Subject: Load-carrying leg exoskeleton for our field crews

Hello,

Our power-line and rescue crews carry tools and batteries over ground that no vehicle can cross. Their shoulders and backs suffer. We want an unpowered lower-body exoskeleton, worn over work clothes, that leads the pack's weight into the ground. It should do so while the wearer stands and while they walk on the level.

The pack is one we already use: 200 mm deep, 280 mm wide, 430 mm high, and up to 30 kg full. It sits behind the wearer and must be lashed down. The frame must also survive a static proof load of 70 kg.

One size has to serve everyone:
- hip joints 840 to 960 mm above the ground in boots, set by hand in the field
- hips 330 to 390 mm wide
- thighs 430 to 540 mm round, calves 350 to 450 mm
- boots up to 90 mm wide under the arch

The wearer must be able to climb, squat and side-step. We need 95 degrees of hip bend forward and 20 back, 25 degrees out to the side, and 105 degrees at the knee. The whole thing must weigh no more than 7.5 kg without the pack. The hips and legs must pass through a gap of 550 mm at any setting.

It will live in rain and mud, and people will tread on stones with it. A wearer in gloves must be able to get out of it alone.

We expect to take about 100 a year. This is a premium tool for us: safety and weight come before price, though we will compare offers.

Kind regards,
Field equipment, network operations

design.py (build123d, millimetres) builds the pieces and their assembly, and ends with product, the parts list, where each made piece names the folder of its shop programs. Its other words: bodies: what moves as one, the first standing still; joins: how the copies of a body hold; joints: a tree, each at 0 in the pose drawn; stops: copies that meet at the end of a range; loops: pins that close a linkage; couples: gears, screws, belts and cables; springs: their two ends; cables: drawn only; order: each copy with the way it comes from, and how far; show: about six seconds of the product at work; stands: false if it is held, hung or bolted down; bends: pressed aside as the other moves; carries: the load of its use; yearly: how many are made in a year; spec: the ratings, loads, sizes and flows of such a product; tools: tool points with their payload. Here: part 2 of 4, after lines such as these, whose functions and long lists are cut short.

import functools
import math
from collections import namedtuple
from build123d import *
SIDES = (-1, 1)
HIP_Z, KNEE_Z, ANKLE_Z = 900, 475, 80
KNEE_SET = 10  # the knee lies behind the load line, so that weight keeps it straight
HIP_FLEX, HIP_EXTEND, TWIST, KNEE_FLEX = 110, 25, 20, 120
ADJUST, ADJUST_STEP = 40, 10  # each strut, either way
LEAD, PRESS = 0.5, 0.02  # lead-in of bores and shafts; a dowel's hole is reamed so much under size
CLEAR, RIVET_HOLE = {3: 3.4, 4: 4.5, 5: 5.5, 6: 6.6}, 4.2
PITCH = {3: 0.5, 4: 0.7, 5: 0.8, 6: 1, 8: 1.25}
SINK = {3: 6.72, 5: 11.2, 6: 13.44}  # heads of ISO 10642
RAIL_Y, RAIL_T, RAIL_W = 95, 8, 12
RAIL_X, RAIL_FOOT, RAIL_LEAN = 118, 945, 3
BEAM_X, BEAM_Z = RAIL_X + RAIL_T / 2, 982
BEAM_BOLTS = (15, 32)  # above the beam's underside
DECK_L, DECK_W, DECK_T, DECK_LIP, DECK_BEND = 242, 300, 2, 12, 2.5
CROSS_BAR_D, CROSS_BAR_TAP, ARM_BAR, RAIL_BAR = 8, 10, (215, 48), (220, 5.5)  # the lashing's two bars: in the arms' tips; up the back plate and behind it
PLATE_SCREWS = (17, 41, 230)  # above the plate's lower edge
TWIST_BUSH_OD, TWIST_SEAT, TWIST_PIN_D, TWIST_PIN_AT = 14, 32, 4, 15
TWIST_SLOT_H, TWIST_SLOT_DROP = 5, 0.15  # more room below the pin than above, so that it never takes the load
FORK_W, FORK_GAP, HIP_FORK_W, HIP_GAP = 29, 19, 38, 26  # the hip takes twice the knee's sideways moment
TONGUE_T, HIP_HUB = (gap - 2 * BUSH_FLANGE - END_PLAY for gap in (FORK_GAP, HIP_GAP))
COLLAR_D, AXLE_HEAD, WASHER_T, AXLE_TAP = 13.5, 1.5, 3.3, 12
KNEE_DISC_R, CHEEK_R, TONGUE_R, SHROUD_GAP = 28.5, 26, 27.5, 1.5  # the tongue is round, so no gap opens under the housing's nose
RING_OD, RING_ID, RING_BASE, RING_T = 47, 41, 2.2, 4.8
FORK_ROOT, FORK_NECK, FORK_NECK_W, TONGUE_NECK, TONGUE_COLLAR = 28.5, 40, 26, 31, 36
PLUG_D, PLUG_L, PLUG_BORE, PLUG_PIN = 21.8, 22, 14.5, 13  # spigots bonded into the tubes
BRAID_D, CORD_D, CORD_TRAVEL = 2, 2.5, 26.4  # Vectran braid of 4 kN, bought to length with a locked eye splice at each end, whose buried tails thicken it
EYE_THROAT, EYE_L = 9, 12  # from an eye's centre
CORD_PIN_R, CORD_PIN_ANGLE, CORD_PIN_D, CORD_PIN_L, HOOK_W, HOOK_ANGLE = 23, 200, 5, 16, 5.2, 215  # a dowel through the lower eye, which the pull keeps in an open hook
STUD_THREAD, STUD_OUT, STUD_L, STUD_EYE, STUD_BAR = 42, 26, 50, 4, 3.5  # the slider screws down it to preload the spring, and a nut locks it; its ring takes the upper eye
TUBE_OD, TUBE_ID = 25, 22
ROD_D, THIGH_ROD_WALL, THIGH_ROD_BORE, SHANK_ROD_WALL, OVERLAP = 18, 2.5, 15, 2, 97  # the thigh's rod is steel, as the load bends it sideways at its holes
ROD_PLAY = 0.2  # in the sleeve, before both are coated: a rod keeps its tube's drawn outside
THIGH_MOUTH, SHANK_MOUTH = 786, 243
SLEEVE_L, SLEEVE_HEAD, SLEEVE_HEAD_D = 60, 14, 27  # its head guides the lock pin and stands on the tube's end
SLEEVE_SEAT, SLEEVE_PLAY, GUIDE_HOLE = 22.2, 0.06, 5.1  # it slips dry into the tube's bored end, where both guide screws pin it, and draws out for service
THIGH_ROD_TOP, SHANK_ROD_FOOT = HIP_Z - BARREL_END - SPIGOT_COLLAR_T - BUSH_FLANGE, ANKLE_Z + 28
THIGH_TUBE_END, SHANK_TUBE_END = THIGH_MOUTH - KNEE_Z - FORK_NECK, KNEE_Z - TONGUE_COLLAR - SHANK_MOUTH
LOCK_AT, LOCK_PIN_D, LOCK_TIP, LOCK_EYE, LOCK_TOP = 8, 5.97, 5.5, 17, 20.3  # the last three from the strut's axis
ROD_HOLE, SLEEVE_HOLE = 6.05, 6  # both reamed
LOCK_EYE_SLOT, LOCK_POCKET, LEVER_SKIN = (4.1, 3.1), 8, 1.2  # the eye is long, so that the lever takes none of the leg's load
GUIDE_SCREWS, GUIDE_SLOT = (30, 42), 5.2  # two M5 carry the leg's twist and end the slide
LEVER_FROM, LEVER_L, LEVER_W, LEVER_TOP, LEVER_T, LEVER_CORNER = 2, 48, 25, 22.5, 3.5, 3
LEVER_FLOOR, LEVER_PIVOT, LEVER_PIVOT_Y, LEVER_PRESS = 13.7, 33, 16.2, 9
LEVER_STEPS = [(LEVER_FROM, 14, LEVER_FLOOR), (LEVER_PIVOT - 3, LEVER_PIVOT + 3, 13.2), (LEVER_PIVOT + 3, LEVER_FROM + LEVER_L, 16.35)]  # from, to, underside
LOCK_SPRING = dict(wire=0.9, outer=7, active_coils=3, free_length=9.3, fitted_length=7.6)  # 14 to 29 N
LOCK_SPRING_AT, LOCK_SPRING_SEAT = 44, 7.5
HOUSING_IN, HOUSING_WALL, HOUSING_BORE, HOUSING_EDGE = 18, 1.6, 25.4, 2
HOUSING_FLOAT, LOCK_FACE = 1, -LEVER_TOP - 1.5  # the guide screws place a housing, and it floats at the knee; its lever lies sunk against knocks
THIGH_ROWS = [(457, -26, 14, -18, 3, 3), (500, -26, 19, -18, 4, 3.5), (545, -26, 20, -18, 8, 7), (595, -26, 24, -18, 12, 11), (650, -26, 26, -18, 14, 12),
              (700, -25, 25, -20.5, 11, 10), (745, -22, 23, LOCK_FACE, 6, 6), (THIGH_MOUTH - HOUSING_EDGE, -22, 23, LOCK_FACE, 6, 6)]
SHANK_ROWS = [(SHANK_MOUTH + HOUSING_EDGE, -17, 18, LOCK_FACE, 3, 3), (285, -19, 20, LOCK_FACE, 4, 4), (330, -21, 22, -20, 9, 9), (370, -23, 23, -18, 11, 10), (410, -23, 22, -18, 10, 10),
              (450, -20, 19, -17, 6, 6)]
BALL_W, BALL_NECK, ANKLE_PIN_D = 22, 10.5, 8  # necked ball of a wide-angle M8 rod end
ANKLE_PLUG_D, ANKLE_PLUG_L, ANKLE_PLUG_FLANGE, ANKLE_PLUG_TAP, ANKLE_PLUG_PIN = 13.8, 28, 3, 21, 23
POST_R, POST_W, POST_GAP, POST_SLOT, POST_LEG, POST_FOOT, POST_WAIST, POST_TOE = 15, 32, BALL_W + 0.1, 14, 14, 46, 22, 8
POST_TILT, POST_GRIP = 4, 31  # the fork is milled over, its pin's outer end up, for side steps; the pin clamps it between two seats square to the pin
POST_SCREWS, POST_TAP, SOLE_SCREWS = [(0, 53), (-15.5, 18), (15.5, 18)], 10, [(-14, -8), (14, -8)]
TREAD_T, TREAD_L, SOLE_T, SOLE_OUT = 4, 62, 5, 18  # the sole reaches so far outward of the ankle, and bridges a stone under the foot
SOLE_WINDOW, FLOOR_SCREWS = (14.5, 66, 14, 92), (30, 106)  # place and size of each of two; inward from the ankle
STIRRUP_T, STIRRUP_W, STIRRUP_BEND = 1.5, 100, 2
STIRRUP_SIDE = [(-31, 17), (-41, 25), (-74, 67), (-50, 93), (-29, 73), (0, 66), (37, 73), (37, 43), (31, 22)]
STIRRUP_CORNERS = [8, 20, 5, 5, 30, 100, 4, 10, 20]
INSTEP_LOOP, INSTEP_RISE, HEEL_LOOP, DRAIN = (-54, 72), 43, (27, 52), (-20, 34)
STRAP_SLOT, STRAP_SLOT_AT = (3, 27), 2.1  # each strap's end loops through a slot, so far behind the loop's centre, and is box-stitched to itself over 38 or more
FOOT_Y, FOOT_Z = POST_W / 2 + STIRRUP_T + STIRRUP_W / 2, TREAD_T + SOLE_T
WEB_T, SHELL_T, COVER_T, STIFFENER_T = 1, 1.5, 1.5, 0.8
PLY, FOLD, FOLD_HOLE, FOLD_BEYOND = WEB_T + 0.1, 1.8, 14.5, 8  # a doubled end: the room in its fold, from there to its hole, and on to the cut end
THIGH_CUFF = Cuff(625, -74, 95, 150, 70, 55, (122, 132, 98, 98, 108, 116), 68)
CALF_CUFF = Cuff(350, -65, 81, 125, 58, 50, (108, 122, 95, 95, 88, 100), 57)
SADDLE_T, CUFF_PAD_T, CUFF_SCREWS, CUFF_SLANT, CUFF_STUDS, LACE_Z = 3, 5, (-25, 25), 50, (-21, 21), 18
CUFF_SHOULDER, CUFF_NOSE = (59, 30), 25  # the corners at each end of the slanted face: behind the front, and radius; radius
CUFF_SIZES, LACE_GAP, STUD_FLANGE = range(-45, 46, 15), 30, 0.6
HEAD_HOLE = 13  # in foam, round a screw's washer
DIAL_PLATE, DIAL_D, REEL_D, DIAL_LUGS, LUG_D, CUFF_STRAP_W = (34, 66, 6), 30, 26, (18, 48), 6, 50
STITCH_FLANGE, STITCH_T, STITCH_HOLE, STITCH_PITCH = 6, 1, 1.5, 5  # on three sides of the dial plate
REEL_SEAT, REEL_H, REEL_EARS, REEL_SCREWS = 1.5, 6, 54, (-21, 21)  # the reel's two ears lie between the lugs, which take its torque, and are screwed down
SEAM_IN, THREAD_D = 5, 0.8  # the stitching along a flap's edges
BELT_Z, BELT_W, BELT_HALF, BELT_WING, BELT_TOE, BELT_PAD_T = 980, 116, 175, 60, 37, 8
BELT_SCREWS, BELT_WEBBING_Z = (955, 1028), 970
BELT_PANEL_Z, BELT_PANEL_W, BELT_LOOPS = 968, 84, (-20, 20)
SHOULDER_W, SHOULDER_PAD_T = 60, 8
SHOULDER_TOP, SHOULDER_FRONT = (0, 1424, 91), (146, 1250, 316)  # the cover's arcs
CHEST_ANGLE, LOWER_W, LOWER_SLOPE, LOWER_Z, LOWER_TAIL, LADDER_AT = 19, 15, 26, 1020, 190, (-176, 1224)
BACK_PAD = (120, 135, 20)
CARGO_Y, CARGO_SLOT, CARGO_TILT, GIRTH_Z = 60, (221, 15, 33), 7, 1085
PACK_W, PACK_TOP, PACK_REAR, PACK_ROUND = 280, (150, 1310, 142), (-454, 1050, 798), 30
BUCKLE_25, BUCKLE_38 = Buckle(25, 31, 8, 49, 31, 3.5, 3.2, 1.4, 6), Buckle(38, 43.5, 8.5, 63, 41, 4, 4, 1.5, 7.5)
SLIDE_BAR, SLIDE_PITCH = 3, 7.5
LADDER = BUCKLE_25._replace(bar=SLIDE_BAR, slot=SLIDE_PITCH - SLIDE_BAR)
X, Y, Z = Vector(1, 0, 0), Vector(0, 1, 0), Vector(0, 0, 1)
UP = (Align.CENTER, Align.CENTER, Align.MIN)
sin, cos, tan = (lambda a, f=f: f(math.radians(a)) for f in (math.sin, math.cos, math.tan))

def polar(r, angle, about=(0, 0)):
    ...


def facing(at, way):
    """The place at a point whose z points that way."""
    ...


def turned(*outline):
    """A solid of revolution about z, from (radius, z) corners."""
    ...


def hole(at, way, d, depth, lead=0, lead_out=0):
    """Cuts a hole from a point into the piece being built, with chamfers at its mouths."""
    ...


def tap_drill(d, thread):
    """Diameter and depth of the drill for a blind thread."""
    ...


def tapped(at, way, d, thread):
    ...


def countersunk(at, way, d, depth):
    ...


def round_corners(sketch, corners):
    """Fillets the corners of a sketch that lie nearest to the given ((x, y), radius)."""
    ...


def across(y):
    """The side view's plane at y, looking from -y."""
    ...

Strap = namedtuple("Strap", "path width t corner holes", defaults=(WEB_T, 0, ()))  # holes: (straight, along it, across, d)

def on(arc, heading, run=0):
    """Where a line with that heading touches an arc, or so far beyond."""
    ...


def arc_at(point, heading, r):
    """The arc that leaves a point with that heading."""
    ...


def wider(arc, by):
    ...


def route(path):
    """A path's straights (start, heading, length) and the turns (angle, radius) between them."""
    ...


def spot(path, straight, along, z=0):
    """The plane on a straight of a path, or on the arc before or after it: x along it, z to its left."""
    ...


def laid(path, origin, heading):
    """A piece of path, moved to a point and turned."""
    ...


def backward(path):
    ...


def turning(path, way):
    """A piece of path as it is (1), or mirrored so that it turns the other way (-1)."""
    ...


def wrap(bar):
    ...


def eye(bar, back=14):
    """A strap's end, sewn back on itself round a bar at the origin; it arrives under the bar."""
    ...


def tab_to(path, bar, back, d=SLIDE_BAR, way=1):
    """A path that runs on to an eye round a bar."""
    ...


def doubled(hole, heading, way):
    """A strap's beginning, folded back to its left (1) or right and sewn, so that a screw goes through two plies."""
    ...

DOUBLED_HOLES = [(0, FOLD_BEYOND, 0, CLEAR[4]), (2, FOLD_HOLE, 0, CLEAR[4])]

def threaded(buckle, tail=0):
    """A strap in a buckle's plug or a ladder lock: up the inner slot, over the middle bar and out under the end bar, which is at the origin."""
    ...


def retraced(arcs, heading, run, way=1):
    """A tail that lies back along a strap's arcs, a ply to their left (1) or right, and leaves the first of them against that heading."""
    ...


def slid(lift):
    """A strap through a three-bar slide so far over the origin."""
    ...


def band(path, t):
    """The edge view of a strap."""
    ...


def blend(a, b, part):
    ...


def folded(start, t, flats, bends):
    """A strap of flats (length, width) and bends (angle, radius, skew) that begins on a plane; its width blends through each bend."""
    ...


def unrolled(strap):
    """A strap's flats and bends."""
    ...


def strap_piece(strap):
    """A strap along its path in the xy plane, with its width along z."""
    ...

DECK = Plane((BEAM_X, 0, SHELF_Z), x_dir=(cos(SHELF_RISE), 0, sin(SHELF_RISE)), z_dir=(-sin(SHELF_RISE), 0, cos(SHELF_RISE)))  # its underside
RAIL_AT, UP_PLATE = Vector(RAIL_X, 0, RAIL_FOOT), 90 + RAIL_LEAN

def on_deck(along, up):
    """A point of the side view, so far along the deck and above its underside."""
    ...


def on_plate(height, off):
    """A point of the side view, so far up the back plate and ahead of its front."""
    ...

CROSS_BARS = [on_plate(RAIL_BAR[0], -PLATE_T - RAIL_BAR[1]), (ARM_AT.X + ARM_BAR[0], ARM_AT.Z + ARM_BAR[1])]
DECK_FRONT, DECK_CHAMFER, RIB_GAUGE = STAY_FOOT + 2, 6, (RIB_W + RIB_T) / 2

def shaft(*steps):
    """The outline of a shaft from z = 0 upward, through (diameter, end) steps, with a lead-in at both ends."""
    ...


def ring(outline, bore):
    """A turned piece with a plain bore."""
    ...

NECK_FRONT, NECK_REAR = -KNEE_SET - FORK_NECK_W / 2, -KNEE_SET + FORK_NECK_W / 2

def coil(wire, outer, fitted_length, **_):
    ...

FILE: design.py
# ================================================================ struts: z runs inward from the housing's mouth
THIGH_LOCK, SHANK_LOCK = Pos(0, 0, THIGH_MOUTH) * Rot(0, 180, 0), Pos(0, 0, SHANK_MOUTH)
LOCK_HOLES = [LOCK_AT + step for step in range(-ADJUST, ADJUST + 1, ADJUST_STEP)]
GUIDE_AT, GUIDE_SLOT_L = sum(GUIDE_SCREWS) / 2, 2 * ADJUST + GUIDE_SCREWS[1] - GUIDE_SCREWS[0] + 5
THIGH_ROD_END, SHANK_ROD_END = THIGH_MOUTH - THIGH_ROD_TOP, SHANK_ROD_FOOT - SHANK_MOUTH
TWIST_SLOT = (2 * ((ROD_D / 2 - 0.3) * sin(TWIST) + TWIST_PIN_D / 2 * cos(TWIST)), TWIST_SLOT_H)
THIGH_ROD_WEB = THIGH_ROD_END + TWIST_SEAT + 2  # below it the rod is drilled out
SEAT_END, SEAT_LEAD = SLEEVE_L + 1, 0.4


def tube(end):
    with BuildPart() as part:
        add(ring([(TUBE_OD / 2, SLEEVE_HEAD), (TUBE_OD / 2, end)], TUBE_ID))
        hole((0, 0, SLEEVE_HEAD), Z, SLEEVE_SEAT, SEAT_END - SLEEVE_HEAD, SEAT_LEAD)
        for z in GUIDE_SCREWS:
            hole((0, 0, z), Y, GUIDE_HOLE, TUBE_OD)
        hole((0, 0, end - PLUG_PIN), Y, 3, TUBE_OD)
    return part.part


def make_thigh_tube():
    return tube(THIGH_TUBE_END)


def make_shank_tube():
    return tube(SHANK_TUBE_END)


SLEEVE, SLEEVE_BORE = shaft((SLEEVE_HEAD_D, SLEEVE_HEAD), (SLEEVE_SEAT - SLEEVE_PLAY, SLEEVE_L)), ROD_D + ROD_PLAY


def make_guide_sleeve():
    with BuildPart() as sleeve:
        add(ring(SLEEVE, 0))
        hole((0, 0, 0), Z, SLEEVE_BORE, SLEEVE_L, LEAD)
        hole((0, 0, LOCK_AT), -Y, SLEEVE_HOLE, TUBE_OD)
        for z in GUIDE_SCREWS:
            hole((0, 0, z), Y, GUIDE_HOLE, TUBE_OD)
    return sleeve.part


def rod(end, wall):
    """Lock holes on the outer side, the guide slot on the inner."""
    add(ring([(ROD_D / 2, end), (ROD_D / 2, OVERLAP)], ROD_D - 2 * wall))
    for z in LOCK_HOLES:
        hole((0, 0, z), -Y, ROD_HOLE, ROD_D)
    add(extrude(Plane.XZ * slot((0, GUIDE_AT), GUIDE_SLOT_L, GUIDE_SLOT, 90), amount=-ROD_D, mode=Mode.PRIVATE), mode=Mode.SUBTRACT)


def slot(at, length, width, angle=0):
    with BuildSketch() as sketch:
        with Locations(at):
            SlotOverall(length, width, rotation=angle)
    return sketch.sketch


def twist_slot():
    return Plane.YZ * slot((0, THIGH_ROD_END + TWIST_PIN_AT + TWIST_SLOT_DROP), *TWIST_SLOT)


def make_thigh_rod():
    with BuildPart() as part:
        rod(THIGH_ROD_END, THIGH_ROD_WALL)
        hole((0, 0, THIGH_ROD_END), Z, TWIST_BUSH_OD, TWIST_SEAT, LEAD)
        hole((0, 0, OVERLAP), -Z, THIGH_ROD_BORE, OVERLAP - THIGH_ROD_WEB)
        extrude(twist_slot(), amount=ROD_D, both=True, mode=Mode.SUBTRACT)
    return part.part


def make_shank_rod():
    with BuildPart() as part:
        rod(SHANK_ROD_END, SHANK_ROD_WALL)
        hole((0, -ROD_D, SHANK_ROD_END + ANKLE_PLUG_PIN), Y, 3, 2 * ROD_D)
    return part.part


def lever_outline():
    with BuildSketch() as sketch:
        with Locations((0, LEVER_FROM + LEVER_L / 2)):
            RectangleRounded(LEVER_W, LEVER_L, LEVER_CORNER)
    return sketch.sketch


LEVER_EDGE, LOCK_POCKET_DEEP = 0.8, LEVER_TOP - LEVER_SKIN - LEVER_FLOOR


def make_lock_lever():
    """A rocker: a thumb on its tail lifts the pin that hangs in its nose."""
    with BuildPart() as lever:
        extrude(across(-LEVER_TOP) * lever_outline(), amount=LEVER_TOP, dir=Y)
        chamfer(lever.faces().sort_by(Axis.Y)[0].edges(), LEVER_EDGE)
        with BuildSketch(Plane.YZ):
            with Locations((-LEVER_TOP, 0)):
                Rectangle(LEVER_T, 2 * LEVER_L, align=(Align.MIN, Align.MIN))
            for a, b, under in LEVER_STEPS:
                Polygon((-LEVER_TOP, a), (-under, a), (-under, b), (-LEVER_TOP, b), align=None)
        extrude(amount=LEVER_W, both=True, mode=Mode.INTERSECT)
        hole((0, -LEVER_FLOOR, LOCK_AT), -Y, LOCK_POCKET, LOCK_POCKET_DEEP)
        hole((0, -LEVER_FLOOR, LOCK_SPRING_AT), -Y, LOCK_SPRING_SEAT, LOCK_SPRING["fitted_length"])
        for y, z in ((LEVER_PIVOT_Y, LEVER_PIVOT), (LOCK_EYE, LOCK_AT)):
            hole((-LEVER_W / 2, -y, z), X, 3, LEVER_W)
    return lever.part


LOCK_PIN = shaft((LOCK_PIN_D, LOCK_TOP - LOCK_TIP))
LOCK_LIFT = round((LEVER_PIVOT - LOCK_AT) * sin(LEVER_PRESS), 1)


def lock_eye():
    return Plane.YZ * slot((0, LOCK_EYE - LOCK_TIP), *LOCK_EYE_SLOT)


def make_lock_pin():
    """From its tip."""
    with BuildPart() as pin:
        add(ring(LOCK_PIN, 0))
        extrude(lock_eye(), amount=LOCK_PIN_D, both=True, mode=Mode.SUBTRACT)
    return pin.part


def make_lock_spring():
    return coil(**LOCK_SPRING)


def strut_section(row, inset=0, rise=0):
    """A crest along each side, between sloping flanks."""
    z, front, rear, out, wide, deep = row
    x0, x1, y0, y1, cx, cy = front + inset, rear - inset, out + inset, HOUSING_IN - inset, wide - 0.4 * inset, deep - 0.4 * inset
    with BuildSketch(Plane.XY.offset(z + rise)) as section:
        Polygon((x0 + cx, y0), (x1 - cx, y0), (x1, y0 + cy), (x1, y1 - cy), (x1 - cx, y1), (x0 + cx, y1), (x0, y1 - cy), (x0, y0 + cy), align=None)
        fillet(section.vertices(), 4 - inset)
    return section.sketch


def housing(rows, lock, hollow, cuff):
    """What both housings have: a shell with solid ends and collars on the tube, the lever's well, and bosses for four inserts."""
    inserts = [((lock * Pos(0, 0, z)).position.Z, 5) for z in GUIDE_SCREWS] + [(cuff.z + z, 4) for z in CUFF_SCREWS]
    tail, mouth = LEVER_FROM + LEVER_L, min(rows, key=lambda row: abs(row[0] - lock.position.Z))
    with BuildPart() as room:
        loft([strut_section(row, HOUSING_WALL) for row in rows])
        with Locations((0, 0, sum(hollow) / 2)):
            Box(80, 80, hollow[1] - hollow[0], mode=Mode.INTERSECT)
        with Locations(*[(0, 0, cuff.z + z) for z in CUFF_SCREWS]):
            Box(80, 80, 3, mode=Mode.SUBTRACT)
        for z, d in inserts:
            with Locations((0, HOUSING_IN, z)):
                Box(2 * d + 3, 20, 2 * d + 3, mode=Mode.SUBTRACT)
        with Locations(lock * Pos(0, -LEVER_TOP, 0)):
            Box(80, 2 * (LEVER_TOP - 10), 2 * (tail + 12), mode=Mode.SUBTRACT)
    with BuildPart() as shell:
        loft([strut_section(row) for row in rows])
        loft([strut_section(mouth), strut_section(mouth, HOUSING_EDGE, lock.position.Z - mouth[0])])
        add(room.part, mode=Mode.SUBTRACT)
        with Locations(lock):
            Cylinder(HOUSING_BORE / 2, 800, mode=Mode.SUBTRACT)
            Cylinder(SLEEVE_HEAD_D / 2 + 0.2, 2 * SLEEVE_HEAD + 1, mode=Mode.SUBTRACT)
            with Locations((0, -LEVER_FLOOR, (LEVER_FROM + SLEEVE_HEAD + 0.2) / 2)):  # the window for the sleeve's head and the lock pin
                Box(14, 10, SLEEVE_HEAD - LEVER_FROM + 0.8, mode=Mode.SUBTRACT)
            with Locations((0, -LEVER_FLOOR - 10, (LEVER_FROM + tail + 0.8) / 2)):
                Box(LEVER_W + 0.6, 20, LEVER_L + 1.4, mode=Mode.SUBTRACT)
            with Locations((0, -LEVER_FLOOR - 8, LEVER_PIVOT)):
                Box(LEVER_W + 0.6, 19.4, 9, mode=Mode.SUBTRACT)
            with Locations(Location((0, -17, tail), (90, 0, 0))):  # the thumb's well
                Cylinder(10, 10, align=UP, mode=Mode.SUBTRACT)
            with Locations(Location((0, -LEVER_PIVOT_Y, LEVER_PIVOT), (0, 90, 0))):
                Cylinder(3.2 / 2, 80, mode=Mode.SUBTRACT)
        for z, d in inserts:
            hole((0, 0, z), Y, d + 1, HOUSING_IN + 1)
    return shell.part


KNEE = Pos(KNEE_SET, 0, KNEE_Z)


@functools.cache
def make_left_thigh_housing():
    """From the knee's axis. It slides down the tube and over the fork, and ends in the knee's two discs."""
    with BuildPart() as disc:
        Cylinder(KNEE_DISC_R, FORK_W + 2 * RING_T - 0.6, rotation=(90, 0, 0))
        fillet(disc.edges().filter_by(GeomType.CIRCLE), 2)
    with BuildPart() as part:
        add(housing(THIGH_ROWS, THIGH_LOCK, (KNEE_Z + FORK_NECK + 7, THIGH_MOUTH - 4), THIGH_CUFF).moved(KNEE.inverse()))
        with BuildSketch(Plane.XZ):  # the nose
            Polygon((-40, -5), (-20, -21), (-40, -21), align=None)
        extrude(amount=30, both=True, mode=Mode.SUBTRACT)
        add(disc.part)
        front, shoulder = -TONGUE_R - SHROUD_GAP, FORK_NECK + HOUSING_FLOAT + 0.2
        with BuildSketch(Plane.XZ):  # room for the fork, open behind and below
            Polygon((front, -40), (40, -40), (40, 8), (NECK_REAR + 1.5, shoulder), (NECK_FRONT - 0.6, shoulder), (front, 0), align=None)
        extrude(amount=FORK_W / 2 + 0.3, both=True, mode=Mode.SUBTRACT)
        extrude(Plane.XZ * slot((0, 0), RING_OD + 0.5 + 2 * HOUSING_FLOAT, RING_OD + 0.5, 90), amount=30, both=True, mode=Mode.SUBTRACT)
    return part.part


@functools.cache
def make_left_shank_housing():
    """From the knee's axis."""
    with BuildPart() as part:
        add(housing(SHANK_ROWS, SHANK_LOCK, (SHANK_MOUTH + 4, KNEE_Z - TONGUE_COLLAR - 1), CALF_CUFF).moved(KNEE.inverse()))
        hole((0, -30, 0), Y, 2 * (KNEE_DISC_R + 2 * HOUSING_FLOAT), 60)
        with Locations((-KNEE_SET, 0, -TONGUE_NECK - HOUSING_FLOAT)):
            Box(31, TONGUE_T + 0.6, 20, align=UP, mode=Mode.SUBTRACT)
        with BuildSketch(Plane.XZ):  # a bevel opposite the nose, which turns a finger out
            Polygon((-20, -22), (-40, -22), (-40, -38), align=None)
        extrude(amount=30, both=True, mode=Mode.SUBTRACT)
    return part.part


def other_side(left):
    with BuildPart() as part:
        add(left)
        mirror(about=Plane.XZ, mode=Mode.REPLACE)
    return part.part


def make_right_thigh_housing():
    return other_side(make_left_thigh_housing())


def make_right_shank_housing():
    return other_side(make_left_shank_housing())


# ================================================================ ankle and foot
ANKLE_PLUG = shaft((ROD_D, ANKLE_PLUG_FLANGE), (ANKLE_PLUG_D, ANKLE_PLUG_FLANGE + ANKLE_PLUG_L))


def make_ankle_plug():
    with BuildPart() as plug:
        add(ring(ANKLE_PLUG, tap_drill(8, 0)[0]))
        hole((0, 0, 0), Z, 8, ANKLE_PLUG_TAP)
        hole((0, -ROD_D, ANKLE_PLUG_FLANGE + ANKLE_PLUG_PIN), Y, 3, 2 * ROD_D)
    return plug.part


POST_HEAD = ANKLE_Z - POST_SLOT - 7  # where the clevis ends and the narrower leg begins
POST_FORK = Pos(0, 0, ANKLE_Z) * Rot(-POST_TILT, 0, 0)  # y runs along the pin, inward


def post_outline():
    half, waist, neck = POST_FOOT / 2, POST_WAIST / 2, POST_HEAD - 5
    with BuildSketch() as sketch:
        Polygon((-half, FOOT_Z), (half, FOOT_Z), (waist, neck), (POST_R, POST_HEAD + 5), (POST_R, ANKLE_Z), (-POST_R, ANKLE_Z), (-POST_R, POST_HEAD + 5), (-waist, neck), align=None)
        with Locations((0, ANKLE_Z)):
            Circle(POST_R)
        round_corners(sketch, [((s * waist, neck), 8) for s in SIDES])
    return sketch.sketch


def post_window():
    with BuildSketch() as sketch:
        Polygon((-12, 22), (12, 22), (6, 46), (-6, 46), align=None)
        fillet(sketch.vertices(), 4.5)
    return sketch.sketch


def make_ankle_post():
    """From the floor. It stands on the sole with a toe outward, so the load passes beside the foot and meets the ground inside the tread."""
    with BuildPart() as post:
        extrude(Plane.XZ * post_outline(), amount=POST_W / 2, both=True)
        with Locations((0, -POST_LEG, FOOT_Z + POST_TOE)):
            Box(60, POST_W, POST_HEAD - FOOT_Z - POST_TOE, align=UP, mode=Mode.SUBTRACT)
        with Locations(POST_FORK * Pos(0, 0, -POST_SLOT)):
            Box(60, POST_GAP, 40, align=UP, mode=Mode.SUBTRACT)
        extrude(Plane.XZ * post_window(), amount=POST_W, both=True, mode=Mode.SUBTRACT)
        along = Plane(POST_FORK).y_dir
        for s in SIDES:  # seats for the pin's head and its washer
            hole((POST_FORK * Pos(0, s * POST_GRIP / 2, 0)).position, s * along, COLLAR_D + 1, POST_W)
        hole((POST_FORK * Pos(0, -POST_GRIP / 2, 0)).position, along, ANKLE_PIN_D, POST_GRIP, LEAD, LEAD)
        for x, z in POST_SCREWS:
            tapped((x, POST_W / 2, z), -Y, 4, POST_TAP)
        for x, y in SOLE_SCREWS:
            hole((x, y, FOOT_Z), Z, 5, POST_TOE)
    return post.part


STIRRUP_KNEE = FOOT_Z + STIRRUP_T + STIRRUP_BEND  # where its walls begin


def stirrup_wall(outer):
    with BuildSketch() as sketch:
        Polygon((TREAD_L / 2, STIRRUP_KNEE), *STIRRUP_SIDE[::-1], (-TREAD_L / 2, STIRRUP_KNEE), align=None)
        round_corners(sketch, zip(STIRRUP_SIDE, STIRRUP_CORNERS))
        for loop, rise in ((INSTEP_LOOP, 180 - INSTEP_RISE), (HEEL_LOOP, 0)):
            with Locations(polar(-STRAP_SLOT_AT, rise, loop)):
                RectangleRounded(*STRAP_SLOT, 1, rotation=rise, mode=Mode.SUBTRACT)
        with Locations(*(POST_SCREWS if outer else [DRAIN])):
            Circle(CLEAR[4] / 2, mode=Mode.SUBTRACT)
    return sketch.sketch


@functools.cache
def make_left_stirrup():
    half = STIRRUP_W / 2
    with BuildPart() as stirrup:
        with BuildSketch(Plane.YZ):
            with Locations((0, STIRRUP_KNEE)):
                SlotOverall(STIRRUP_W + 2 * STIRRUP_T, 2 * (STIRRUP_BEND + STIRRUP_T))
                SlotOverall(STIRRUP_W, 2 * STIRRUP_BEND, mode=Mode.SUBTRACT)
                Rectangle(2 * STIRRUP_W, 20, align=(Align.CENTER, Align.MIN), mode=Mode.SUBTRACT)
        extrude(amount=TREAD_L / 2, both=True)
        for s in SIDES:
            extrude(across(s * half) * stirrup_wall(s < 0), amount=STIRRUP_T, dir=s * Y)
        for y in FLOOR_SCREWS:
            hole((0, y - FOOT_Y, FOOT_Z), Z, CLEAR[4], STIRRUP_T)
    return stirrup.part


def make_right_stirrup():
    return other_side(make_left_stirrup())


def tread_outline():
    """From under the ankle."""
    length = SOLE_OUT + FOOT_Y + STIRRUP_W / 2 + STIRRUP_T
    with BuildSketch() as sketch:
        with Locations((0, length / 2 - SOLE_OUT)):
            RectangleRounded(TREAD_L, length, 4)
    return sketch.sketch


def sole_outline():
    x, y, wide, long = SOLE_WINDOW
    with BuildSketch() as sketch:
        add(tread_outline())
        with Locations(*[(s * x, y) for s in SIDES]):
            SlotOverall(long, wide, rotation=90, mode=Mode.SUBTRACT)
    return sketch.sketch


def make_sole_plate():
    with BuildPart() as sole:
        extrude(sole_outline(), amount=SOLE_T)
        for x, y in SOLE_SCREWS:
            countersunk((x, y, 0), Z, 5, SOLE_T)
        for y in FLOOR_SCREWS:
            hole((0, y, 0), Z, 4, SOLE_T)
    return sole.part


def make_tread():
    with BuildPart() as tread:
        extrude(tread_outline(), amount=TREAD_T)
    return tread.part


# The foot straps lie outside the stirrup's arms; their paths count across the foot, and along the arm from the loop through its slot.
FOOT_LOOP = (-(STIRRUP_W + STIRRUP_T) / 2, 0, wrap(FOLD))
FOOT_HALF, LOOP_INSIDE = wrap(FOLD) - FOOT_LOOP[0], FOOT_LOOP[0] + wrap(FOLD)
BAR_25, BAR_38 = (b.length / 2 - b.bar / 2 for b in (BUCKLE_25, BUCKLE_38))
INSTEP_TOP, INSTEP_KEEPER, INSTEP_TAIL = 38, 17, 60
INSTEP_TIP, HEEL_TIP = (Edge.make_line(*STIRRUP_SIDE[k:k + 2]).distance_to((*loop, 0)) for k, loop in ((2, INSTEP_LOOP), (6, HEEL_LOOP)))


def looped(corner, tip, end):
    """A foot strap as far as its corner. Its end comes back inside the arm, closes on the strap right at the arm's tip, and lies along it round the corner."""
    lap, closing = wider(corner, -PLY), [(LOOP_INSIDE - 2, tip - 0.5, 2), (PLY - FOOT_HALF + 2, tip + 3, -2)]
    return [*backward([FOOT_LOOP, *closing, lap, on(lap, 0, end)]), corner]


HEEL_END = looped((12 - FOOT_HALF, 18, -12), HEEL_TIP, 22)
HEEL_STRAP = Strap(HEEL_END + [(-x, *rest) for x, *rest in HEEL_END[::-1]], 25)
TAB_CORNER, INSTEP_CORNER = ((14 - FOOT_HALF, INSTEP_TOP - wrap(BUCKLE_25.bar) - under - 14, -14) for under in (0, PLY))
INSTEP_TAB = Strap([*looped(TAB_CORNER, INSTEP_TIP, 14), *laid(eye(BUCKLE_25.bar)[:2], (-BAR_25, INSTEP_TOP), 0), *retraced([TAB_CORNER], 90, 10)], 25)
INSTEP_STRAP = Strap([*looped(INSTEP_CORNER, INSTEP_TIP, 14), *laid(threaded(BUCKLE_25), (-BAR_25, INSTEP_TOP), 0), *retraced([INSTEP_CORNER], 90, INSTEP_TAIL)], 25)


def make_heel_strap():
    return strap_piece(HEEL_STRAP)


def make_instep_tab():
    return strap_piece(INSTEP_TAB)


def make_instep_strap():
    return strap_piece(INSTEP_STRAP)


# ================================================================ cuffs, in plan from the strut's axis; y runs inward
CUFF_FACE = HOUSING_IN + SADDLE_T
SLANT_RUN = (CUFF_SHOULDER[0] - CUFF_NOSE + (CUFF_NOSE - CUFF_SHOULDER[1]) * sin(CUFF_SLANT)) / cos(CUFF_SLANT)
SADDLE_END, UNDER_LAP = 2, -SHELL_T - STUD_FLANGE
DIAL_AT = SADDLE_END + LACE_GAP + DIAL_PLATE[0] / 2


def cuff_arcs(cuff, out):
    """The five corners of a cuff, at a distance outside its band."""
    inner, rear, slant = CUFF_FACE + cuff.depth, cuff.rear - cuff.round_rear, 360 - CUFF_SLANT
    first = (cuff.front + CUFF_SHOULDER[0], CUFF_FACE + CUFF_SHOULDER[1], CUFF_SHOULDER[1])
    arcs = [first, (rear, CUFF_FACE + cuff.round_rear, cuff.round_rear), (rear, inner - cuff.round_rear, cuff.round_rear),
            (cuff.front + cuff.round_front, inner - cuff.round_front, cuff.round_front), arc_at(on(first, slant, -SLANT_RUN), slant, CUFF_NOSE)]
    return [wider(arc, out) for arc in arcs]


def cuff_band(cuff):
    """The outer half: a tongue under the lace in front, and behind a lap with two rows of holes for the flap's studs."""
    (first, rear, last, _, nose), (slant, side, back, _, front, _) = cuff_arcs(cuff, -SHELL_T / 2), cuff.widths
    middle, lap = cuff.depth / 2 - cuff.round_rear, 90 + math.degrees(CUFF_SIZES[-1] / cuff.round_rear)
    holes = [(2, -first[0], z, CLEAR[4]) for z in CUFF_SCREWS] + [(3, middle + size, z, 3) for size in CUFF_SIZES for z in CUFF_STUDS]
    return Strap([on(nose, 270, -10), nose, first, rear, last, on(last, lap, 10)], (front - 8, slant, side, back - 6, back - 6), SHELL_T, 8, holes)


def cuff_pad(cuff):
    (first, rear, _, _, nose), widths = cuff_arcs(cuff, -SHELL_T - CUFF_PAD_T / 2), cuff_band(cuff).width
    return Strap([on(nose, 270, -8), nose, first, rear, on(rear, 70, 2)], tuple(w - 8 for w in widths[:4]), CUFF_PAD_T, holes=[(2, -first[0], z, HEAD_HOLE) for z in CUFF_SCREWS])


def flap_path(cuff, out):
    """Under the band behind the leg, and over it in front."""
    behind, ahead = cuff_arcs(cuff, UNDER_LAP - SHELL_T + out), cuff_arcs(cuff, out)
    return [on(behind[1], 80, -2), *behind[1:3], *ahead[3:], on(ahead[0], -CUFF_SLANT, -SADDLE_END - LACE_GAP)]


def cuff_flap(cuff):
    """The inner half, which carries the studs at one end and the dial at the other."""
    return Strap(flap_path(cuff, SHELL_T / 2), (cuff.widths[2], *cuff.widths[2:]), SHELL_T, holes=[(1, cuff.depth / 2 - cuff.round_rear, z, 3) for z in CUFF_STUDS])


def flap_pad(cuff):
    """It ends short of the tongue, so that the lace can close."""
    path = flap_path(cuff, -CUFF_PAD_T / 2)[:4]
    return Strap([*path, on(path[-1], 240, 2)], min(cuff.widths) - 8, CUFF_PAD_T)


def cuff_strap(cuff):
    """Webbing from the inner side round the front to the dial."""
    path = flap_path(cuff, SHELL_T + WEB_T / 2)[3:]
    return Strap([on(path[0], 180, -8), *path], CUFF_STRAP_W, corner=4)


def lace_hooks(cuff):
    arc = cuff_arcs(cuff, SADDLE_T)[0]
    return [facing((*on(arc, -36), z), (-sin(36), -cos(36), 0)) for z in (-LACE_Z, LACE_Z)]

def saddle(cuff):
    """Two wings that lead the strut's force into the band."""
    arcs = cuff_arcs(cuff, SADDLE_T / 2)
    with BuildPart() as part:
        extrude(band([on(arcs[0], -CUFF_SLANT, -SADDLE_END), *arcs[:2], on(arcs[1], 60, 2)], SADDLE_T), amount=45, both=True)
        with BuildSketch(Plane.XZ) as side:
            Polygon((-60, -28), (-12, -44), (18, -44), (cuff.wing, -27), (cuff.wing, 27), (18, 44), (-12, 44), (-60, 28), align=None)
            fillet(side.vertices(), 10)
            with Locations(((cuff.wing + 22) / 2, 0)):
                RectangleRounded(cuff.wing - 38, 36, 6, mode=Mode.SUBTRACT)
        extrude(amount=-100, mode=Mode.INTERSECT)
        for place in lace_hooks(cuff):
            add(place * turned((0, -1), (2, -1), (2, 2), (3.5, 3), (3.5, 4.5), (0, 4.5)))
        for z in CUFF_SCREWS:
            hole((0, HOUSING_IN, z), Y, CLEAR[4], SADDLE_T)
    return part.part


def dial_place(cuff):
    """On the strap: x points to the gap, z outward."""
    return Plane((*on(cuff_arcs(cuff, SHELL_T + WEB_T)[0], -CUFF_SLANT, -DIAL_AT), 0), x_dir=(cos(CUFF_SLANT), -sin(CUFF_SLANT), 0), z_dir=(-sin(CUFF_SLANT), -cos(CUFF_SLANT), 0)).location


DIAL_R = CUFF_NOSE + SHELL_T + WEB_T  # of the strap's face, round the cuff's front corner


def stitch_flange(level, turn, width, holes):
    """A thin skin so far over the strap's face, that follows it through so many degrees of the corner."""
    middle = level + STITCH_T / 2
    arc = (DIAL_AT - SLANT_RUN, -DIAL_R, -DIAL_R - middle)
    return Plane.XZ * strap_piece(Strap([on(arc, turn, -STITCH_FLANGE / 2), arc, (DIAL_PLATE[0] / 2, middle)], width, STITCH_T, 2.5, [(*place, STITCH_HOLE) for place in holes]))


def make_dial_plate():
    """It bridges the strap round the cuff's front corner. Its upper and lower flanges are sewn to the flap, and its tail through strap and flap."""
    long, high, thick = DIAL_PLATE
    flap, strap = (Plane.XZ * slot((DIAL_AT - SLANT_RUN + DIAL_R, -DIAL_R), 4 * DIAL_R - 2 * under, 2 * (DIAL_R - under)) for under in (WEB_T, 0))
    with BuildPart() as plate:
        with BuildSketch(Plane.XY.offset(thick)):
            RectangleRounded(long, high, 6)
        extrude(amount=-3 * thick)
        chamfer(plate.faces().sort_by(Axis.Z)[-1].edges(), 2)
        with GridLocations(*DIAL_LUGS, 2, 2):
            Cylinder(LUG_D / 2, thick + 3, align=UP)
        extrude(flap, amount=high, both=True, mode=Mode.SUBTRACT)
        add(stitch_flange(-WEB_T, 40, high + 2 * STITCH_FLANGE, [(1, k * STITCH_PITCH, s * (high + STITCH_FLANGE) / 2) for k in range(-3, 3) for s in SIDES]))
        extrude(strap, amount=CUFF_STRAP_W / 2 + 0.5, both=True, mode=Mode.SUBTRACT)
        add(stitch_flange(0, 50, CUFF_STRAP_W, [(0, STITCH_FLANGE / 2, k * STITCH_PITCH) for k in range(-4, 5)]))
        hole((0, 0, thick), -Z, REEL_D + 0.4, thick - REEL_SEAT)
        for y in REEL_SCREWS:
            hole((0, y, thick), -Z, 1.7, thick + 1)
        for s in SIDES:  # the lace's ways
            hole((0, s * 6, 3), X, 2, long)
    return plate.part


def flap_seams(cuff):
    """The line of stitches along each edge of a flap, as planes on its outer face."""
    flap = cuff_flap(cuff)
    (straights, turns), stations = route(flap.path), [(0, 0, flap.width[0])]
    for k, (angle, r) in enumerate(turns):
        stations += [(k, straights[k][2] + r * math.radians(angle) * i / 3, blend(*flap.width[k:k + 2], i / 3)) for i in range(4)]
    stations.append((len(turns), straights[-1][2] - 1, flap.width[-1]))
    showing = stations[7:]  # the rest lies under the band
    return [[spot(flap.path, k, along, s * (width / 2 - SEAM_IN)).offset(-(SHELL_T + THREAD_D) / 2) for k, along, width in showing] for s in SIDES]


def make_thigh_band():
    return strap_piece(cuff_band(THIGH_CUFF))


def make_calf_band():
    return strap_piece(cuff_band(CALF_CUFF))


def make_thigh_pad():
    return strap_piece(cuff_pad(THIGH_CUFF))


def make_calf_pad():
    return strap_piece(cuff_pad(CALF_CUFF))


def make_thigh_flap():
    return strap_piece(cuff_flap(THIGH_CUFF))


def make_calf_flap():
    return strap_piece(cuff_flap(CALF_CUFF))


def make_thigh_flap_pad():
    return strap_piece(flap_pad(THIGH_CUFF))


def make_calf_flap_pad():
    return strap_piece(flap_pad(CALF_CUFF))


def make_thigh_strap():
    return strap_piece(cuff_strap(THIGH_CUFF))


def make_calf_strap():
    return strap_piece(cuff_strap(CALF_CUFF))


def make_thigh_saddle():
    return saddle(THIGH_CUFF)


def make_calf_saddle():
    return saddle(CALF_CUFF)


# ================================================================ belt, in plan
BELT_BACK = RAIL_X - RAIL_T / 2
BELT_REAR, BELT_FRONT = (BELT_BACK - 70, 70 - BELT_HALF, 70), (0, 91 - BELT_HALF, 91)  # the left corners, outside


def belt_layer(depth, t, width, short, bolt_hole, screw_hole):
    left = [wider(BELT_FRONT, -depth - t / 2), wider(BELT_REAR, -depth - t / 2)]
    left = [on(left[0], -BELT_TOE, short - BELT_WING), *left]
    holes = [(2, s * RAIL_Y - BELT_REAR[1], z - BELT_Z, d) for s in SIDES for z, d in [*((BEAM_Z + z, bolt_hole) for z in BEAM_BOLTS), *((z, screw_hole) for z in BELT_SCREWS)] if d]
    return Strap(left + [(x, -y, *r) for x, y, *r in left[::-1]], width, t, 52 - short, holes)


BELT_SHELL = belt_layer(0, SHELL_T, BELT_W, 0, 11.5, CLEAR[4])
BELT_STIFFENER = belt_layer(SHELL_T, STIFFENER_T, BELT_W - 8, 4, 11.5, CLEAR[4])
BELT_PAD = belt_layer(SHELL_T + STIFFENER_T, BELT_PAD_T, BELT_W - 4, 2, 0, HEAD_HOLE)
BELT_LINE, BELT_HEADING = wider((*BELT_FRONT[:2], -BELT_FRONT[2]), WEB_T / 2), 180 - BELT_TOE
BELT_SLIDE, BELT_BUCKLE_X = on(BELT_LINE, BELT_HEADING, 42), -173


def belt_webbing(lift, drop):
    """The arcs from the wing, through a slide, toward the buckle's bar."""
    last = arc_at(on(BELT_LINE, BELT_HEADING), BELT_HEADING, -25)
    run = (last[0] - 25 - BELT_BUCKLE_X - drop) / cos(BELT_TOE)
    return [BELT_LINE, *laid(slid(lift), BELT_SLIDE, BELT_HEADING), (*on(last[:2], BELT_HEADING, run), -25)]


def belt_patch(out, start, end, width):
    """Cloth on the belt's rear corner, between two headings."""
    arc = wider(BELT_REAR, out + WEB_T / 2)
    return Strap([on(arc, start, -2), arc, on(arc, end, 2)], width)


# The strap's tail goes back through its slide, and lets the belt out from 1015 to 1200.
BELT_LIFTS, BELT_SEAM, BELT_BAR = (wrap(SLIDE_BAR), wrap(SLIDE_BAR) + PLY), 160, (BELT_BUCKLE_X, -BAR_38)
BELT_ARCS = belt_webbing(BELT_LIFTS[1], wrap(BUCKLE_38.bar) + PLY)
BELT_TAB = Strap([on(BELT_LINE, BELT_SEAM, -2), *belt_webbing(BELT_LIFTS[0], wrap(BUCKLE_38.bar)), *laid(eye(BUCKLE_38.bar, 28), BELT_BAR, 90)], 38)
BELT_STRAP = Strap([on(BELT_LINE, BELT_SEAM, -2), *BELT_ARCS, *laid(threaded(BUCKLE_38), BELT_BAR, 90), *retraced(BELT_ARCS, BELT_SEAM, 6)], 38)
BELT_PANEL, BELT_LOOP = belt_patch(0, 19, 85, BELT_PANEL_W), belt_patch(WEB_T, 28, 70, LOWER_W)


def make_belt_shell():
    return strap_piece(BELT_SHELL)


def make_belt_stiffener():
    return strap_piece(BELT_STIFFENER)


def make_belt_pad():
    return strap_piece(BELT_PAD)


def make_belt_panel():
    return strap_piece(BELT_PANEL)


def make_belt_loop():
    return strap_piece(BELT_LOOP)


def make_belt_tab():
    return strap_piece(BELT_TAB)


def make_belt_strap():
    return strap_piece(BELT_STRAP)


# ================================================================ harness, from the side
SHOULDER_ARCS = [arc_at(on_plate(150, COVER_T / 2), UP_PLATE, 140), SHOULDER_TOP, SHOULDER_FRONT]
SHOULDER_COVER = Strap([on_plate(3, COVER_T / 2), *SHOULDER_ARCS, on(SHOULDER_FRONT, 270, 32)], SHOULDER_W, COVER_T, 12, [(0, h - 3, 0, CLEAR[4]) for h in PLATE_SCREWS[:2]])
PAD_ARCS = [wider(arc, -(COVER_T + SHOULDER_PAD_T) / 2) for arc in SHOULDER_ARCS]
SHOULDER_PAD = Strap([on(PAD_ARCS[0], UP_PLATE, -98), *PAD_ARCS, on(PAD_ARCS[2], 270, 31)], SHOULDER_W - 2, SHOULDER_PAD_T, 12)
LIFTER_END = wider(SHOULDER_TOP, (COVER_T + WEB_T) / 2)
LIFTER_SLIDE, LIFTER_HEADING = (89, 1499), 133
LIFTER_BARS, UNDER_LADDER = [on(LIFTER_SLIDE, LIFTER_HEADING, s * SLIDE_PITCH) for s in SIDES], wrap(SLIDE_BAR) + PLY
LIFTER_TAB = Strap(tab_to([*doubled(on_plate(PLATE_SCREWS[2], WEB_T / 2), UP_PLATE, 1), arc_at(on_plate(PLATE_SCREWS[2] + FOLD_BEYOND + 1, WEB_T / 2), UP_PLATE, 4)], LIFTER_BARS[0], 15), 20, holes=DOUBLED_HOLES)
LIFTER_BEND = arc_at(on((*LIFTER_BARS[1], -UNDER_LADDER), LIFTER_HEADING, 4), LIFTER_HEADING, 12)
LIFTER_TAIL = on(wider(LIFTER_BEND, PLY), route([LIFTER_BEND, LIFTER_END])[0][0][1], 40)
LIFTER = Strap([*backward([LIFTER_BEND, LIFTER_END, on(LIFTER_END, 205, 2)]), *laid(threaded(LADDER), LIFTER_BARS[1], LIFTER_HEADING + 180), wider(LIFTER_BEND, PLY), LIFTER_TAIL], 20)
CHEST_AT = on(wider(SHOULDER_FRONT, COVER_T / 2), 270 - CHEST_ANGLE)
CHEST = Plane((CHEST_AT[0], 0, CHEST_AT[1]), x_dir=Y, z_dir=(sin(CHEST_ANGLE), 0, cos(CHEST_ANGLE))).location  # y points away from the chest
CHEST_RISE = 20


def chest_arcs(drop):
    return [(-RAIL_Y + 22, WEB_T / 2 + 15, 15), (-42, CHEST_RISE - drop - 15, -15)]


CHEST_SEAM, CHEST_BAR, CHEST_ARCS = (-RAIL_Y - 25, WEB_T / 2), (-BAR_25, CHEST_RISE), chest_arcs(wrap(BUCKLE_25.bar) + PLY)
CHEST_TAB = Strap([CHEST_SEAM, *chest_arcs(wrap(BUCKLE_25.bar)), *laid(eye(BUCKLE_25.bar, 18), CHEST_BAR, 0)], 25)
CHEST_STRAP = Strap([CHEST_SEAM, *CHEST_ARCS, *laid(threaded(BUCKLE_25), CHEST_BAR, 0), *retraced(CHEST_ARCS, 0, 44)], 25)

# The lower shoulder strap climbs from the belt's corner round the ribs, and turns upright in a half twist, which is drawn flat.
# It goes over the ladder lock's middle bar and back under the end bar, which pinches the tail on it.
LOWER_START, LOWER_X, LOWER_RISE = (*BELT_REAR[:2], -BELT_REAR[2] - WEB_T / 2), LADDER_AT[0] + UNDER_LADDER + 2 * wrap(FOLD), (90 + LOWER_SLOPE) / 2
LOWER_CREEP = math.pi * wrap(FOLD) * tan(LOWER_RISE)  # along the twist's crease
LOWER_PLAN = [on(LOWER_START, 245, -10), LOWER_START, (-70, 100 - BELT_HALF - WEB_T / 2, -100), (LOWER_X + 25, -130, -25), (LOWER_X, -RAIL_Y - LOWER_CREEP * cos(LOWER_RISE))]
LOWER_RUN = sum(length for _, _, length in route(LOWER_PLAN)[0]) + sum(r * math.radians(-angle) for angle, r in route(LOWER_PLAN)[1])
LOWER_UPRIGHT = LADDER_AT[1] - SLIDE_PITCH - LOWER_Z - LOWER_RUN * tan(LOWER_SLOPE) - LOWER_CREEP * sin(LOWER_RISE)
LOWER_REEVED = unrolled(Strap(turning([(-LOWER_UPRIGHT, -UNDER_LADDER), *threaded(LADDER, LOWER_TAIL)], -1), LOWER_W))
LOWER_FLATS = [(length / cos(LOWER_SLOPE), LOWER_W) for _, _, length in route(LOWER_PLAN)[0]] + LOWER_REEVED[0]
LOWER_BENDS = [(angle, r, -LOWER_SLOPE) for angle, r in route(LOWER_PLAN)[1]] + [(180, wrap(FOLD), -LOWER_RISE), *LOWER_REEVED[1]]
LOWER_PLANE = Plane(spot(LOWER_PLAN, 0, 0).location * Rot(0, 0, -LOWER_SLOPE))
LADDER_LINE = wider(SHOULDER_FRONT, (COVER_T + WEB_T) / 2)
LADDER_TAB = Strap(tab_to([on(LADDER_LINE, 274 - CHEST_ANGLE, -2), LADDER_LINE], on(LADDER_AT, 90, SLIDE_PITCH), 30, way=-1), LOWER_W)  # down the shoulder strap from under the chest strap
BACK_PAD_FOOT, BACK_COVER_R = 8, 8


def back_cover():
    """Cloth from behind the pad's lower edge round its face to behind its upper edge."""
    _, high, thick = BACK_PAD
    r, t, low, top = BACK_COVER_R, WEB_T / 2, -6, high + 6
    return Strap([(low + 22, t), (low + 3, t + 3, -3), (low + r, thick + t - r, -r), (top - r, thick + t - r, -r), (top - 3, t + 3, -3), (top - 22, t)], BACK_PAD[0])


def make_shoulder_cover():
    return strap_piece(SHOULDER_COVER)


def make_shoulder_pad():
    return strap_piece(SHOULDER_PAD)


def make_lifter_tab():
    return strap_piece(LIFTER_TAB)


def make_load_lifter():
    return strap_piece(LIFTER)


def make_chest_tab():
    return strap_piece(CHEST_TAB)


def make_chest_strap():
    return strap_piece(CHEST_STRAP)


def make_left_lower_strap():
    with BuildPart() as part:
        add(folded(LOWER_PLANE, WEB_T, LOWER_FLATS, LOWER_BENDS))
    return part.part


def make_right_lower_strap():
    return other_side(make_left_lower_strap())


def make_ladder_tab():
    return strap_piece(LADDER_TAB)


def back_pad_outline():
    with BuildSketch() as sketch:
        RectangleRounded(BACK_PAD[0], BACK_PAD[1], 3, align=(Align.CENTER, Align.MIN))
    return sketch.sketch


def make_back_pad():
    with BuildPart() as pad:
        extrude(back_pad_outline(), amount=BACK_PAD[2] - WEB_T)
    return pad.part


def make_back_cover():
    return strap_piece(back_cover())


# ================================================================ lashing, from the side
# The tab is a sewn ring round the upper cross bar and the buckle's; the strap has a sewn eye round the lower one, and a tail of 300.
CARGO_BUCKLE = on(wider(PACK_TOP, BUCKLE_25.h / 2 + 0.2), 180 - CARGO_TILT)
CARGO_BARS = [on(CARGO_BUCKLE, -CARGO_TILT, s * BAR_25) for s in SIDES]


def cargo_ring():
    """Its ends lap on top."""
    big, small = (*CROSS_BARS[0], wrap(CROSS_BAR_D)), (*CARGO_BARS[0], wrap(BUCKLE_25.bar))
    _, heading, length = route([small, big])[0][0]
    turn = (*on((*small[:2], PLY / 2), heading), small[2] + PLY / 2)
    return Strap([on(big, heading, 4 - length), big, turn, on(turn, heading, length - 2)], 25)


CARGO_TAB, CARGO_ARCS = cargo_ring(), [wider(PACK_REAR, WEB_T / 2), wider(PACK_TOP, WEB_T / 2)]
CARGO_STRAP = Strap([*backward(tab_to(backward(CARGO_ARCS), CROSS_BARS[1], 45, CROSS_BAR_D, -1)), *laid(turning(threaded(BUCKLE_25), -1), CARGO_BARS[1], 180 - CARGO_TILT),
                     *retraced(CARGO_ARCS, 101, 2, -1)], 25)
GIRTH_SIDE, GIRTH_BACK = (PACK_W + WEB_T) / 2, PACK_REAR[0] + PACK_REAR[2] + 4
GIRTH_SLIDE = (150, -GIRTH_SIDE - UNDER_LADDER)
GIRTH_HOLE = (RAIL_X, -RAIL_Y - (RAIL_W + WEB_T) / 2)
GIRTH_TAB = Strap(tab_to([*doubled(GIRTH_HOLE, 0, -1), arc_at(on(GIRTH_HOLE, 0, FOLD_BEYOND + 1), 0, -4)], on(GIRTH_SLIDE, 180, SLIDE_PITCH), 26), 25, holes=DOUBLED_HOLES)
GIRTH_LEFT = [(GIRTH_BACK - PACK_ROUND, PACK_ROUND - GIRTH_SIDE, -PACK_ROUND), *laid(threaded(LADDER, 100), on(GIRTH_SLIDE, 0, SLIDE_PITCH), 180)]
GIRTH_STRAP = Strap([(x, -y, *r) for x, y, *r in GIRTH_LEFT[::-1]] + GIRTH_LEFT, 25)


def make_cargo_tab():
    return strap_piece(CARGO_TAB)


def make_cargo_strap():
    return strap_piece(CARGO_STRAP)


def make_girth_tab():
    return strap_piece(GIRTH_TAB)


def make_girth_strap():
    return strap_piece(GIRTH_STRAP)


def make_pack():
    """The payload."""
    heading, crown, tuck = route([PACK_REAR, PACK_TOP])[0][0][1], on(PACK_TOP, 180), arc_at(on(PACK_REAR, 94), 94, 220)
    with BuildPart() as pack:
        with BuildSketch(Plane.XZ):
            with BuildLine():
                Polyline(crown, (BEAM_X, crown[1]), on_deck(DECK_FRONT - 1, 0), on(tuck, 74))
                for arc, a, b in ((tuck, 74, 94), (PACK_REAR, 94, heading), (PACK_TOP, heading, 180)):
                    ThreePointArc(on(arc, a), on(arc, (a + b) / 2), on(arc, b))
                Line(on(PACK_REAR, heading), on(PACK_TOP, heading))
            make_face()
        extrude(amount=PACK_W / 2, both=True)
        sides = pack.faces().filter_by(Plane.XZ).edges()
        fillet([e for e in sides if e.center().X > 150 and e.center().Z > 1050 or e.center().Z > crown[1] - 1], PACK_ROUND)
        split(bisect_by=DECK.offset(DECK_T))
    return pack.part


# ================================================================ bought parts
WASHER_6, LARGE_WASHER = 1.6, 1


def socket(top, key, depth):
    with BuildSketch(Plane.XY.offset(top)) as sketch:
        RegularPolygon(key / 2, 6, major_radius=False)
    extrude(sketch.sketch, amount=-depth, mode=Mode.SUBTRACT)


def shank(d, length, top=0):
    return [(0, -length), (d / 2 - 0.6 * PITCH[d], -length), (d / 2, 0.6 * PITCH[d] - length), (d / 2, top)]


@functools.cache
def make_cap_screw(length):
    """ISO 4762 M6."""
    with BuildPart() as screw:
        add(turned(*shank(6, length), (5, 0), (5, 5.4), (4.5, 6), (0, 6)))
        socket(6, 5, 3.3)
    return screw.part


def make_hex_screw(length):
    """ISO 4017 M6: a spanner reaches it under the shelf."""
    with BuildPart() as screw:
        with BuildSketch():
            RegularPolygon(5, 6, major_radius=False)
        extrude(amount=4)
        add(ring([(5, 0), (5.8, 0.6), (5.8, 3.4), (5, 4)], 0), mode=Mode.INTERSECT)
        add(turned(*shank(6, length), (0, 0)))
    return screw.part


@functools.cache
def make_button_screw(d, length):
    """ISO 7380."""
    r, high, key = {4: (3.8, 2.2, 2.5), 5: (4.75, 2.75, 3), 6: (5.25, 3.3, 4)}[d]
    with BuildPart() as screw:
        with BuildSketch(Plane.XZ):
            with BuildLine():
                Polyline((0.65 * key, high), (0, high), *shank(d, length), (r, 0), (r, 0.15 * high))
                RadiusArc((r, 0.15 * high), (0.65 * key, high), -1.2 * r)
            make_face()
        revolve(axis=Axis.Z)
        socket(high, key, 0.6 * high)
    return screw.part


@functools.cache
def make_sunk_screw(d, length):
    """ISO 10642."""
    with BuildPart() as screw:
        add(turned(*shank(d, length, (d - SINK[d]) / 2), (SINK[d] / 2, 0), (0, 0)))
        socket(0, {3: 2, 5: 3, 6: 4}[d], 0.37 * d)
    return screw.part


def make_washer():
    """ISO 7089 M6."""
    return ring([(6, 0), (6, WASHER_6)], 6.4)


def make_large_washer():
    """ISO 7093 M4."""
    return ring([(6, 0), (6, LARGE_WASHER - 0.2), (5.8, LARGE_WASHER)], 4.3)


@functools.cache
def make_dowel(d, length):
    """ISO 2338 or ISO 8734; also a grooved pin, drawn without its grooves"""
    return ring([(0.4 * d, 0), (d / 2, 0.1 * d), (d / 2, length - 0.1 * d), (0.4 * d, length)], 0)


@functools.cache
def make_spring_pin(d, length):
    """ISO 8752."""
    with BuildPart() as pin:
        add(ring([(0.4 * d, -length), (d / 2, 0.2 * d - length), (d / 2, -0.2 * d), (0.4 * d, 0)], 0.6 * d))
        with Locations((0, -d / 2, -length / 2)):
            Box(0.12 * d, d, length, mode=Mode.SUBTRACT)
    return pin.part


@functools.cache
def make_rivet(grip):
    with BuildPart() as rivet:
        with BuildSketch(Plane.XZ):
            with BuildLine():
                Polyline((3.5, 0), (2, 0), (2, -grip), (3.5, -grip))
                RadiusArc((3.5, -grip), (0, -grip - 2.4), 3.76)
                Line((0, -grip - 2.4), (0, 2.4))
                RadiusArc((0, 2.4), (3.5, 0), 3.76)
            make_face()
        revolve(axis=Axis.Z)
    return rivet.part


def make_insert(d):
    """Heat-set, drawn without its knurl"""
    return ring([((d + 1) / 2, -5), ((d + 1) / 2, 0)], d)


def make_jam_nut():
    """ISO 4035 M8."""
    with BuildPart() as nut:
        with BuildSketch():
            RegularPolygon(6.5, 6, major_radius=False)
        extrude(amount=4)
        add(ring([(6.5, 0), (7.6, 0.8), (7.6, 3.2), (6.5, 4)], 8), mode=Mode.INTERSECT)
    return nut.part


def make_lock_nut():
    """ISO 7040 M5."""
    with BuildPart() as nut:
        with BuildSketch():
            RegularPolygon(4, 6, major_radius=False)
        extrude(amount=6.2)
        add(ring([(4, 0), (4.7, 0.5), (4.7, 4.2), (4, 4.7), (3.75, 4.7), (3.2, 6.2)], 5), mode=Mode.INTERSECT)
    return nut.part


def make_cord_stud():
    """From its tip, where a key holds it while the slider and the nut are turned."""
    r = (STUD_EYE + STUD_BAR) / 2
    with BuildPart() as stud:
        add(ring([(1.5, r - STUD_L), (2.5, r + 1 - STUD_L), (2.5, -LEAD), (2.5 - LEAD, 0)], 0))
        with Locations((0, 0, -STUD_L)):
            Torus(r, STUD_BAR / 2, rotation=(90, 0, 0))
        socket(0, 2.5, 3)
    return stud.part


def make_cord_eye():
    """The cord's spliced end, round a pin along z; the cord leaves it along x."""
    r = (CORD_PIN_D + BRAID_D) / 2 + 0.02
    path = [(EYE_THROAT, BRAID_D / 2 + 0.05), (0, 0, r), (EYE_THROAT, -BRAID_D / 2 - 0.05)]
    (_, heading, _), (leaving, _, _) = route(path)[0]
    with BuildPart() as part:
        with BuildLine():
            Line(path[0], on(path[1], heading))
            ThreePointArc(on(path[1], heading), (-r, 0), leaving)
            Line(leaving, path[-1])
        with BuildSketch(Plane((*path[0], 0), z_dir=(cos(heading), sin(heading), 0))):
            Circle(BRAID_D / 2)
        sweep()
        add(Plane.YZ * ring([(BRAID_D + 0.4, EYE_THROAT - 0.5), (CORD_D / 2, EYE_L)], 0))  # the whipped throat
        Box(3 * EYE_L, 3 * EYE_L, CORD_D + 0.2, mode=Mode.INTERSECT)
    return part.part


@functools.cache
def make_flanged_bush(bore, length, flange):
    """A composite bush with a wall of 1; its flange stands on z = 0."""
    r, foot = bore / 2 + 1, 1 - length
    return turned((bore / 2, foot), (r - 0.2, foot), (r, foot + 0.6), (r, 0), (flange / 2, 0), (flange / 2, 1), (bore / 2 + 0.6, 1), (bore / 2, 0.4))


def make_wrapped_bush(bore, length):
    r = bore / 2 + 1
    with BuildPart() as bush:
        add(ring([(r - 0.2, 0), (r, 0.6), (r, length - 0.6), (r - 0.2, length)], bore))
        with Locations((0, -r, 0)):
            Box(0.2, 2 * r, 3 * length, mode=Mode.SUBTRACT)
    return bush.part


ROD_END_D = 8  # bore in the ball (H7)
ROD_END_TH = 8  # thread
ROD_END_PITCH = 1.25  # thread pitch
ROD_END_B = BALL_W  # ball width over its necks
ROD_END_C = 9  # eye width
ROD_END_HEAD = 24  # eye diameter
ROD_END_BALL = 17.5  # ball diameter
ROD_END_H = 42  # ball's centre to the end of the stud
ROD_END_TL = 25  # thread length
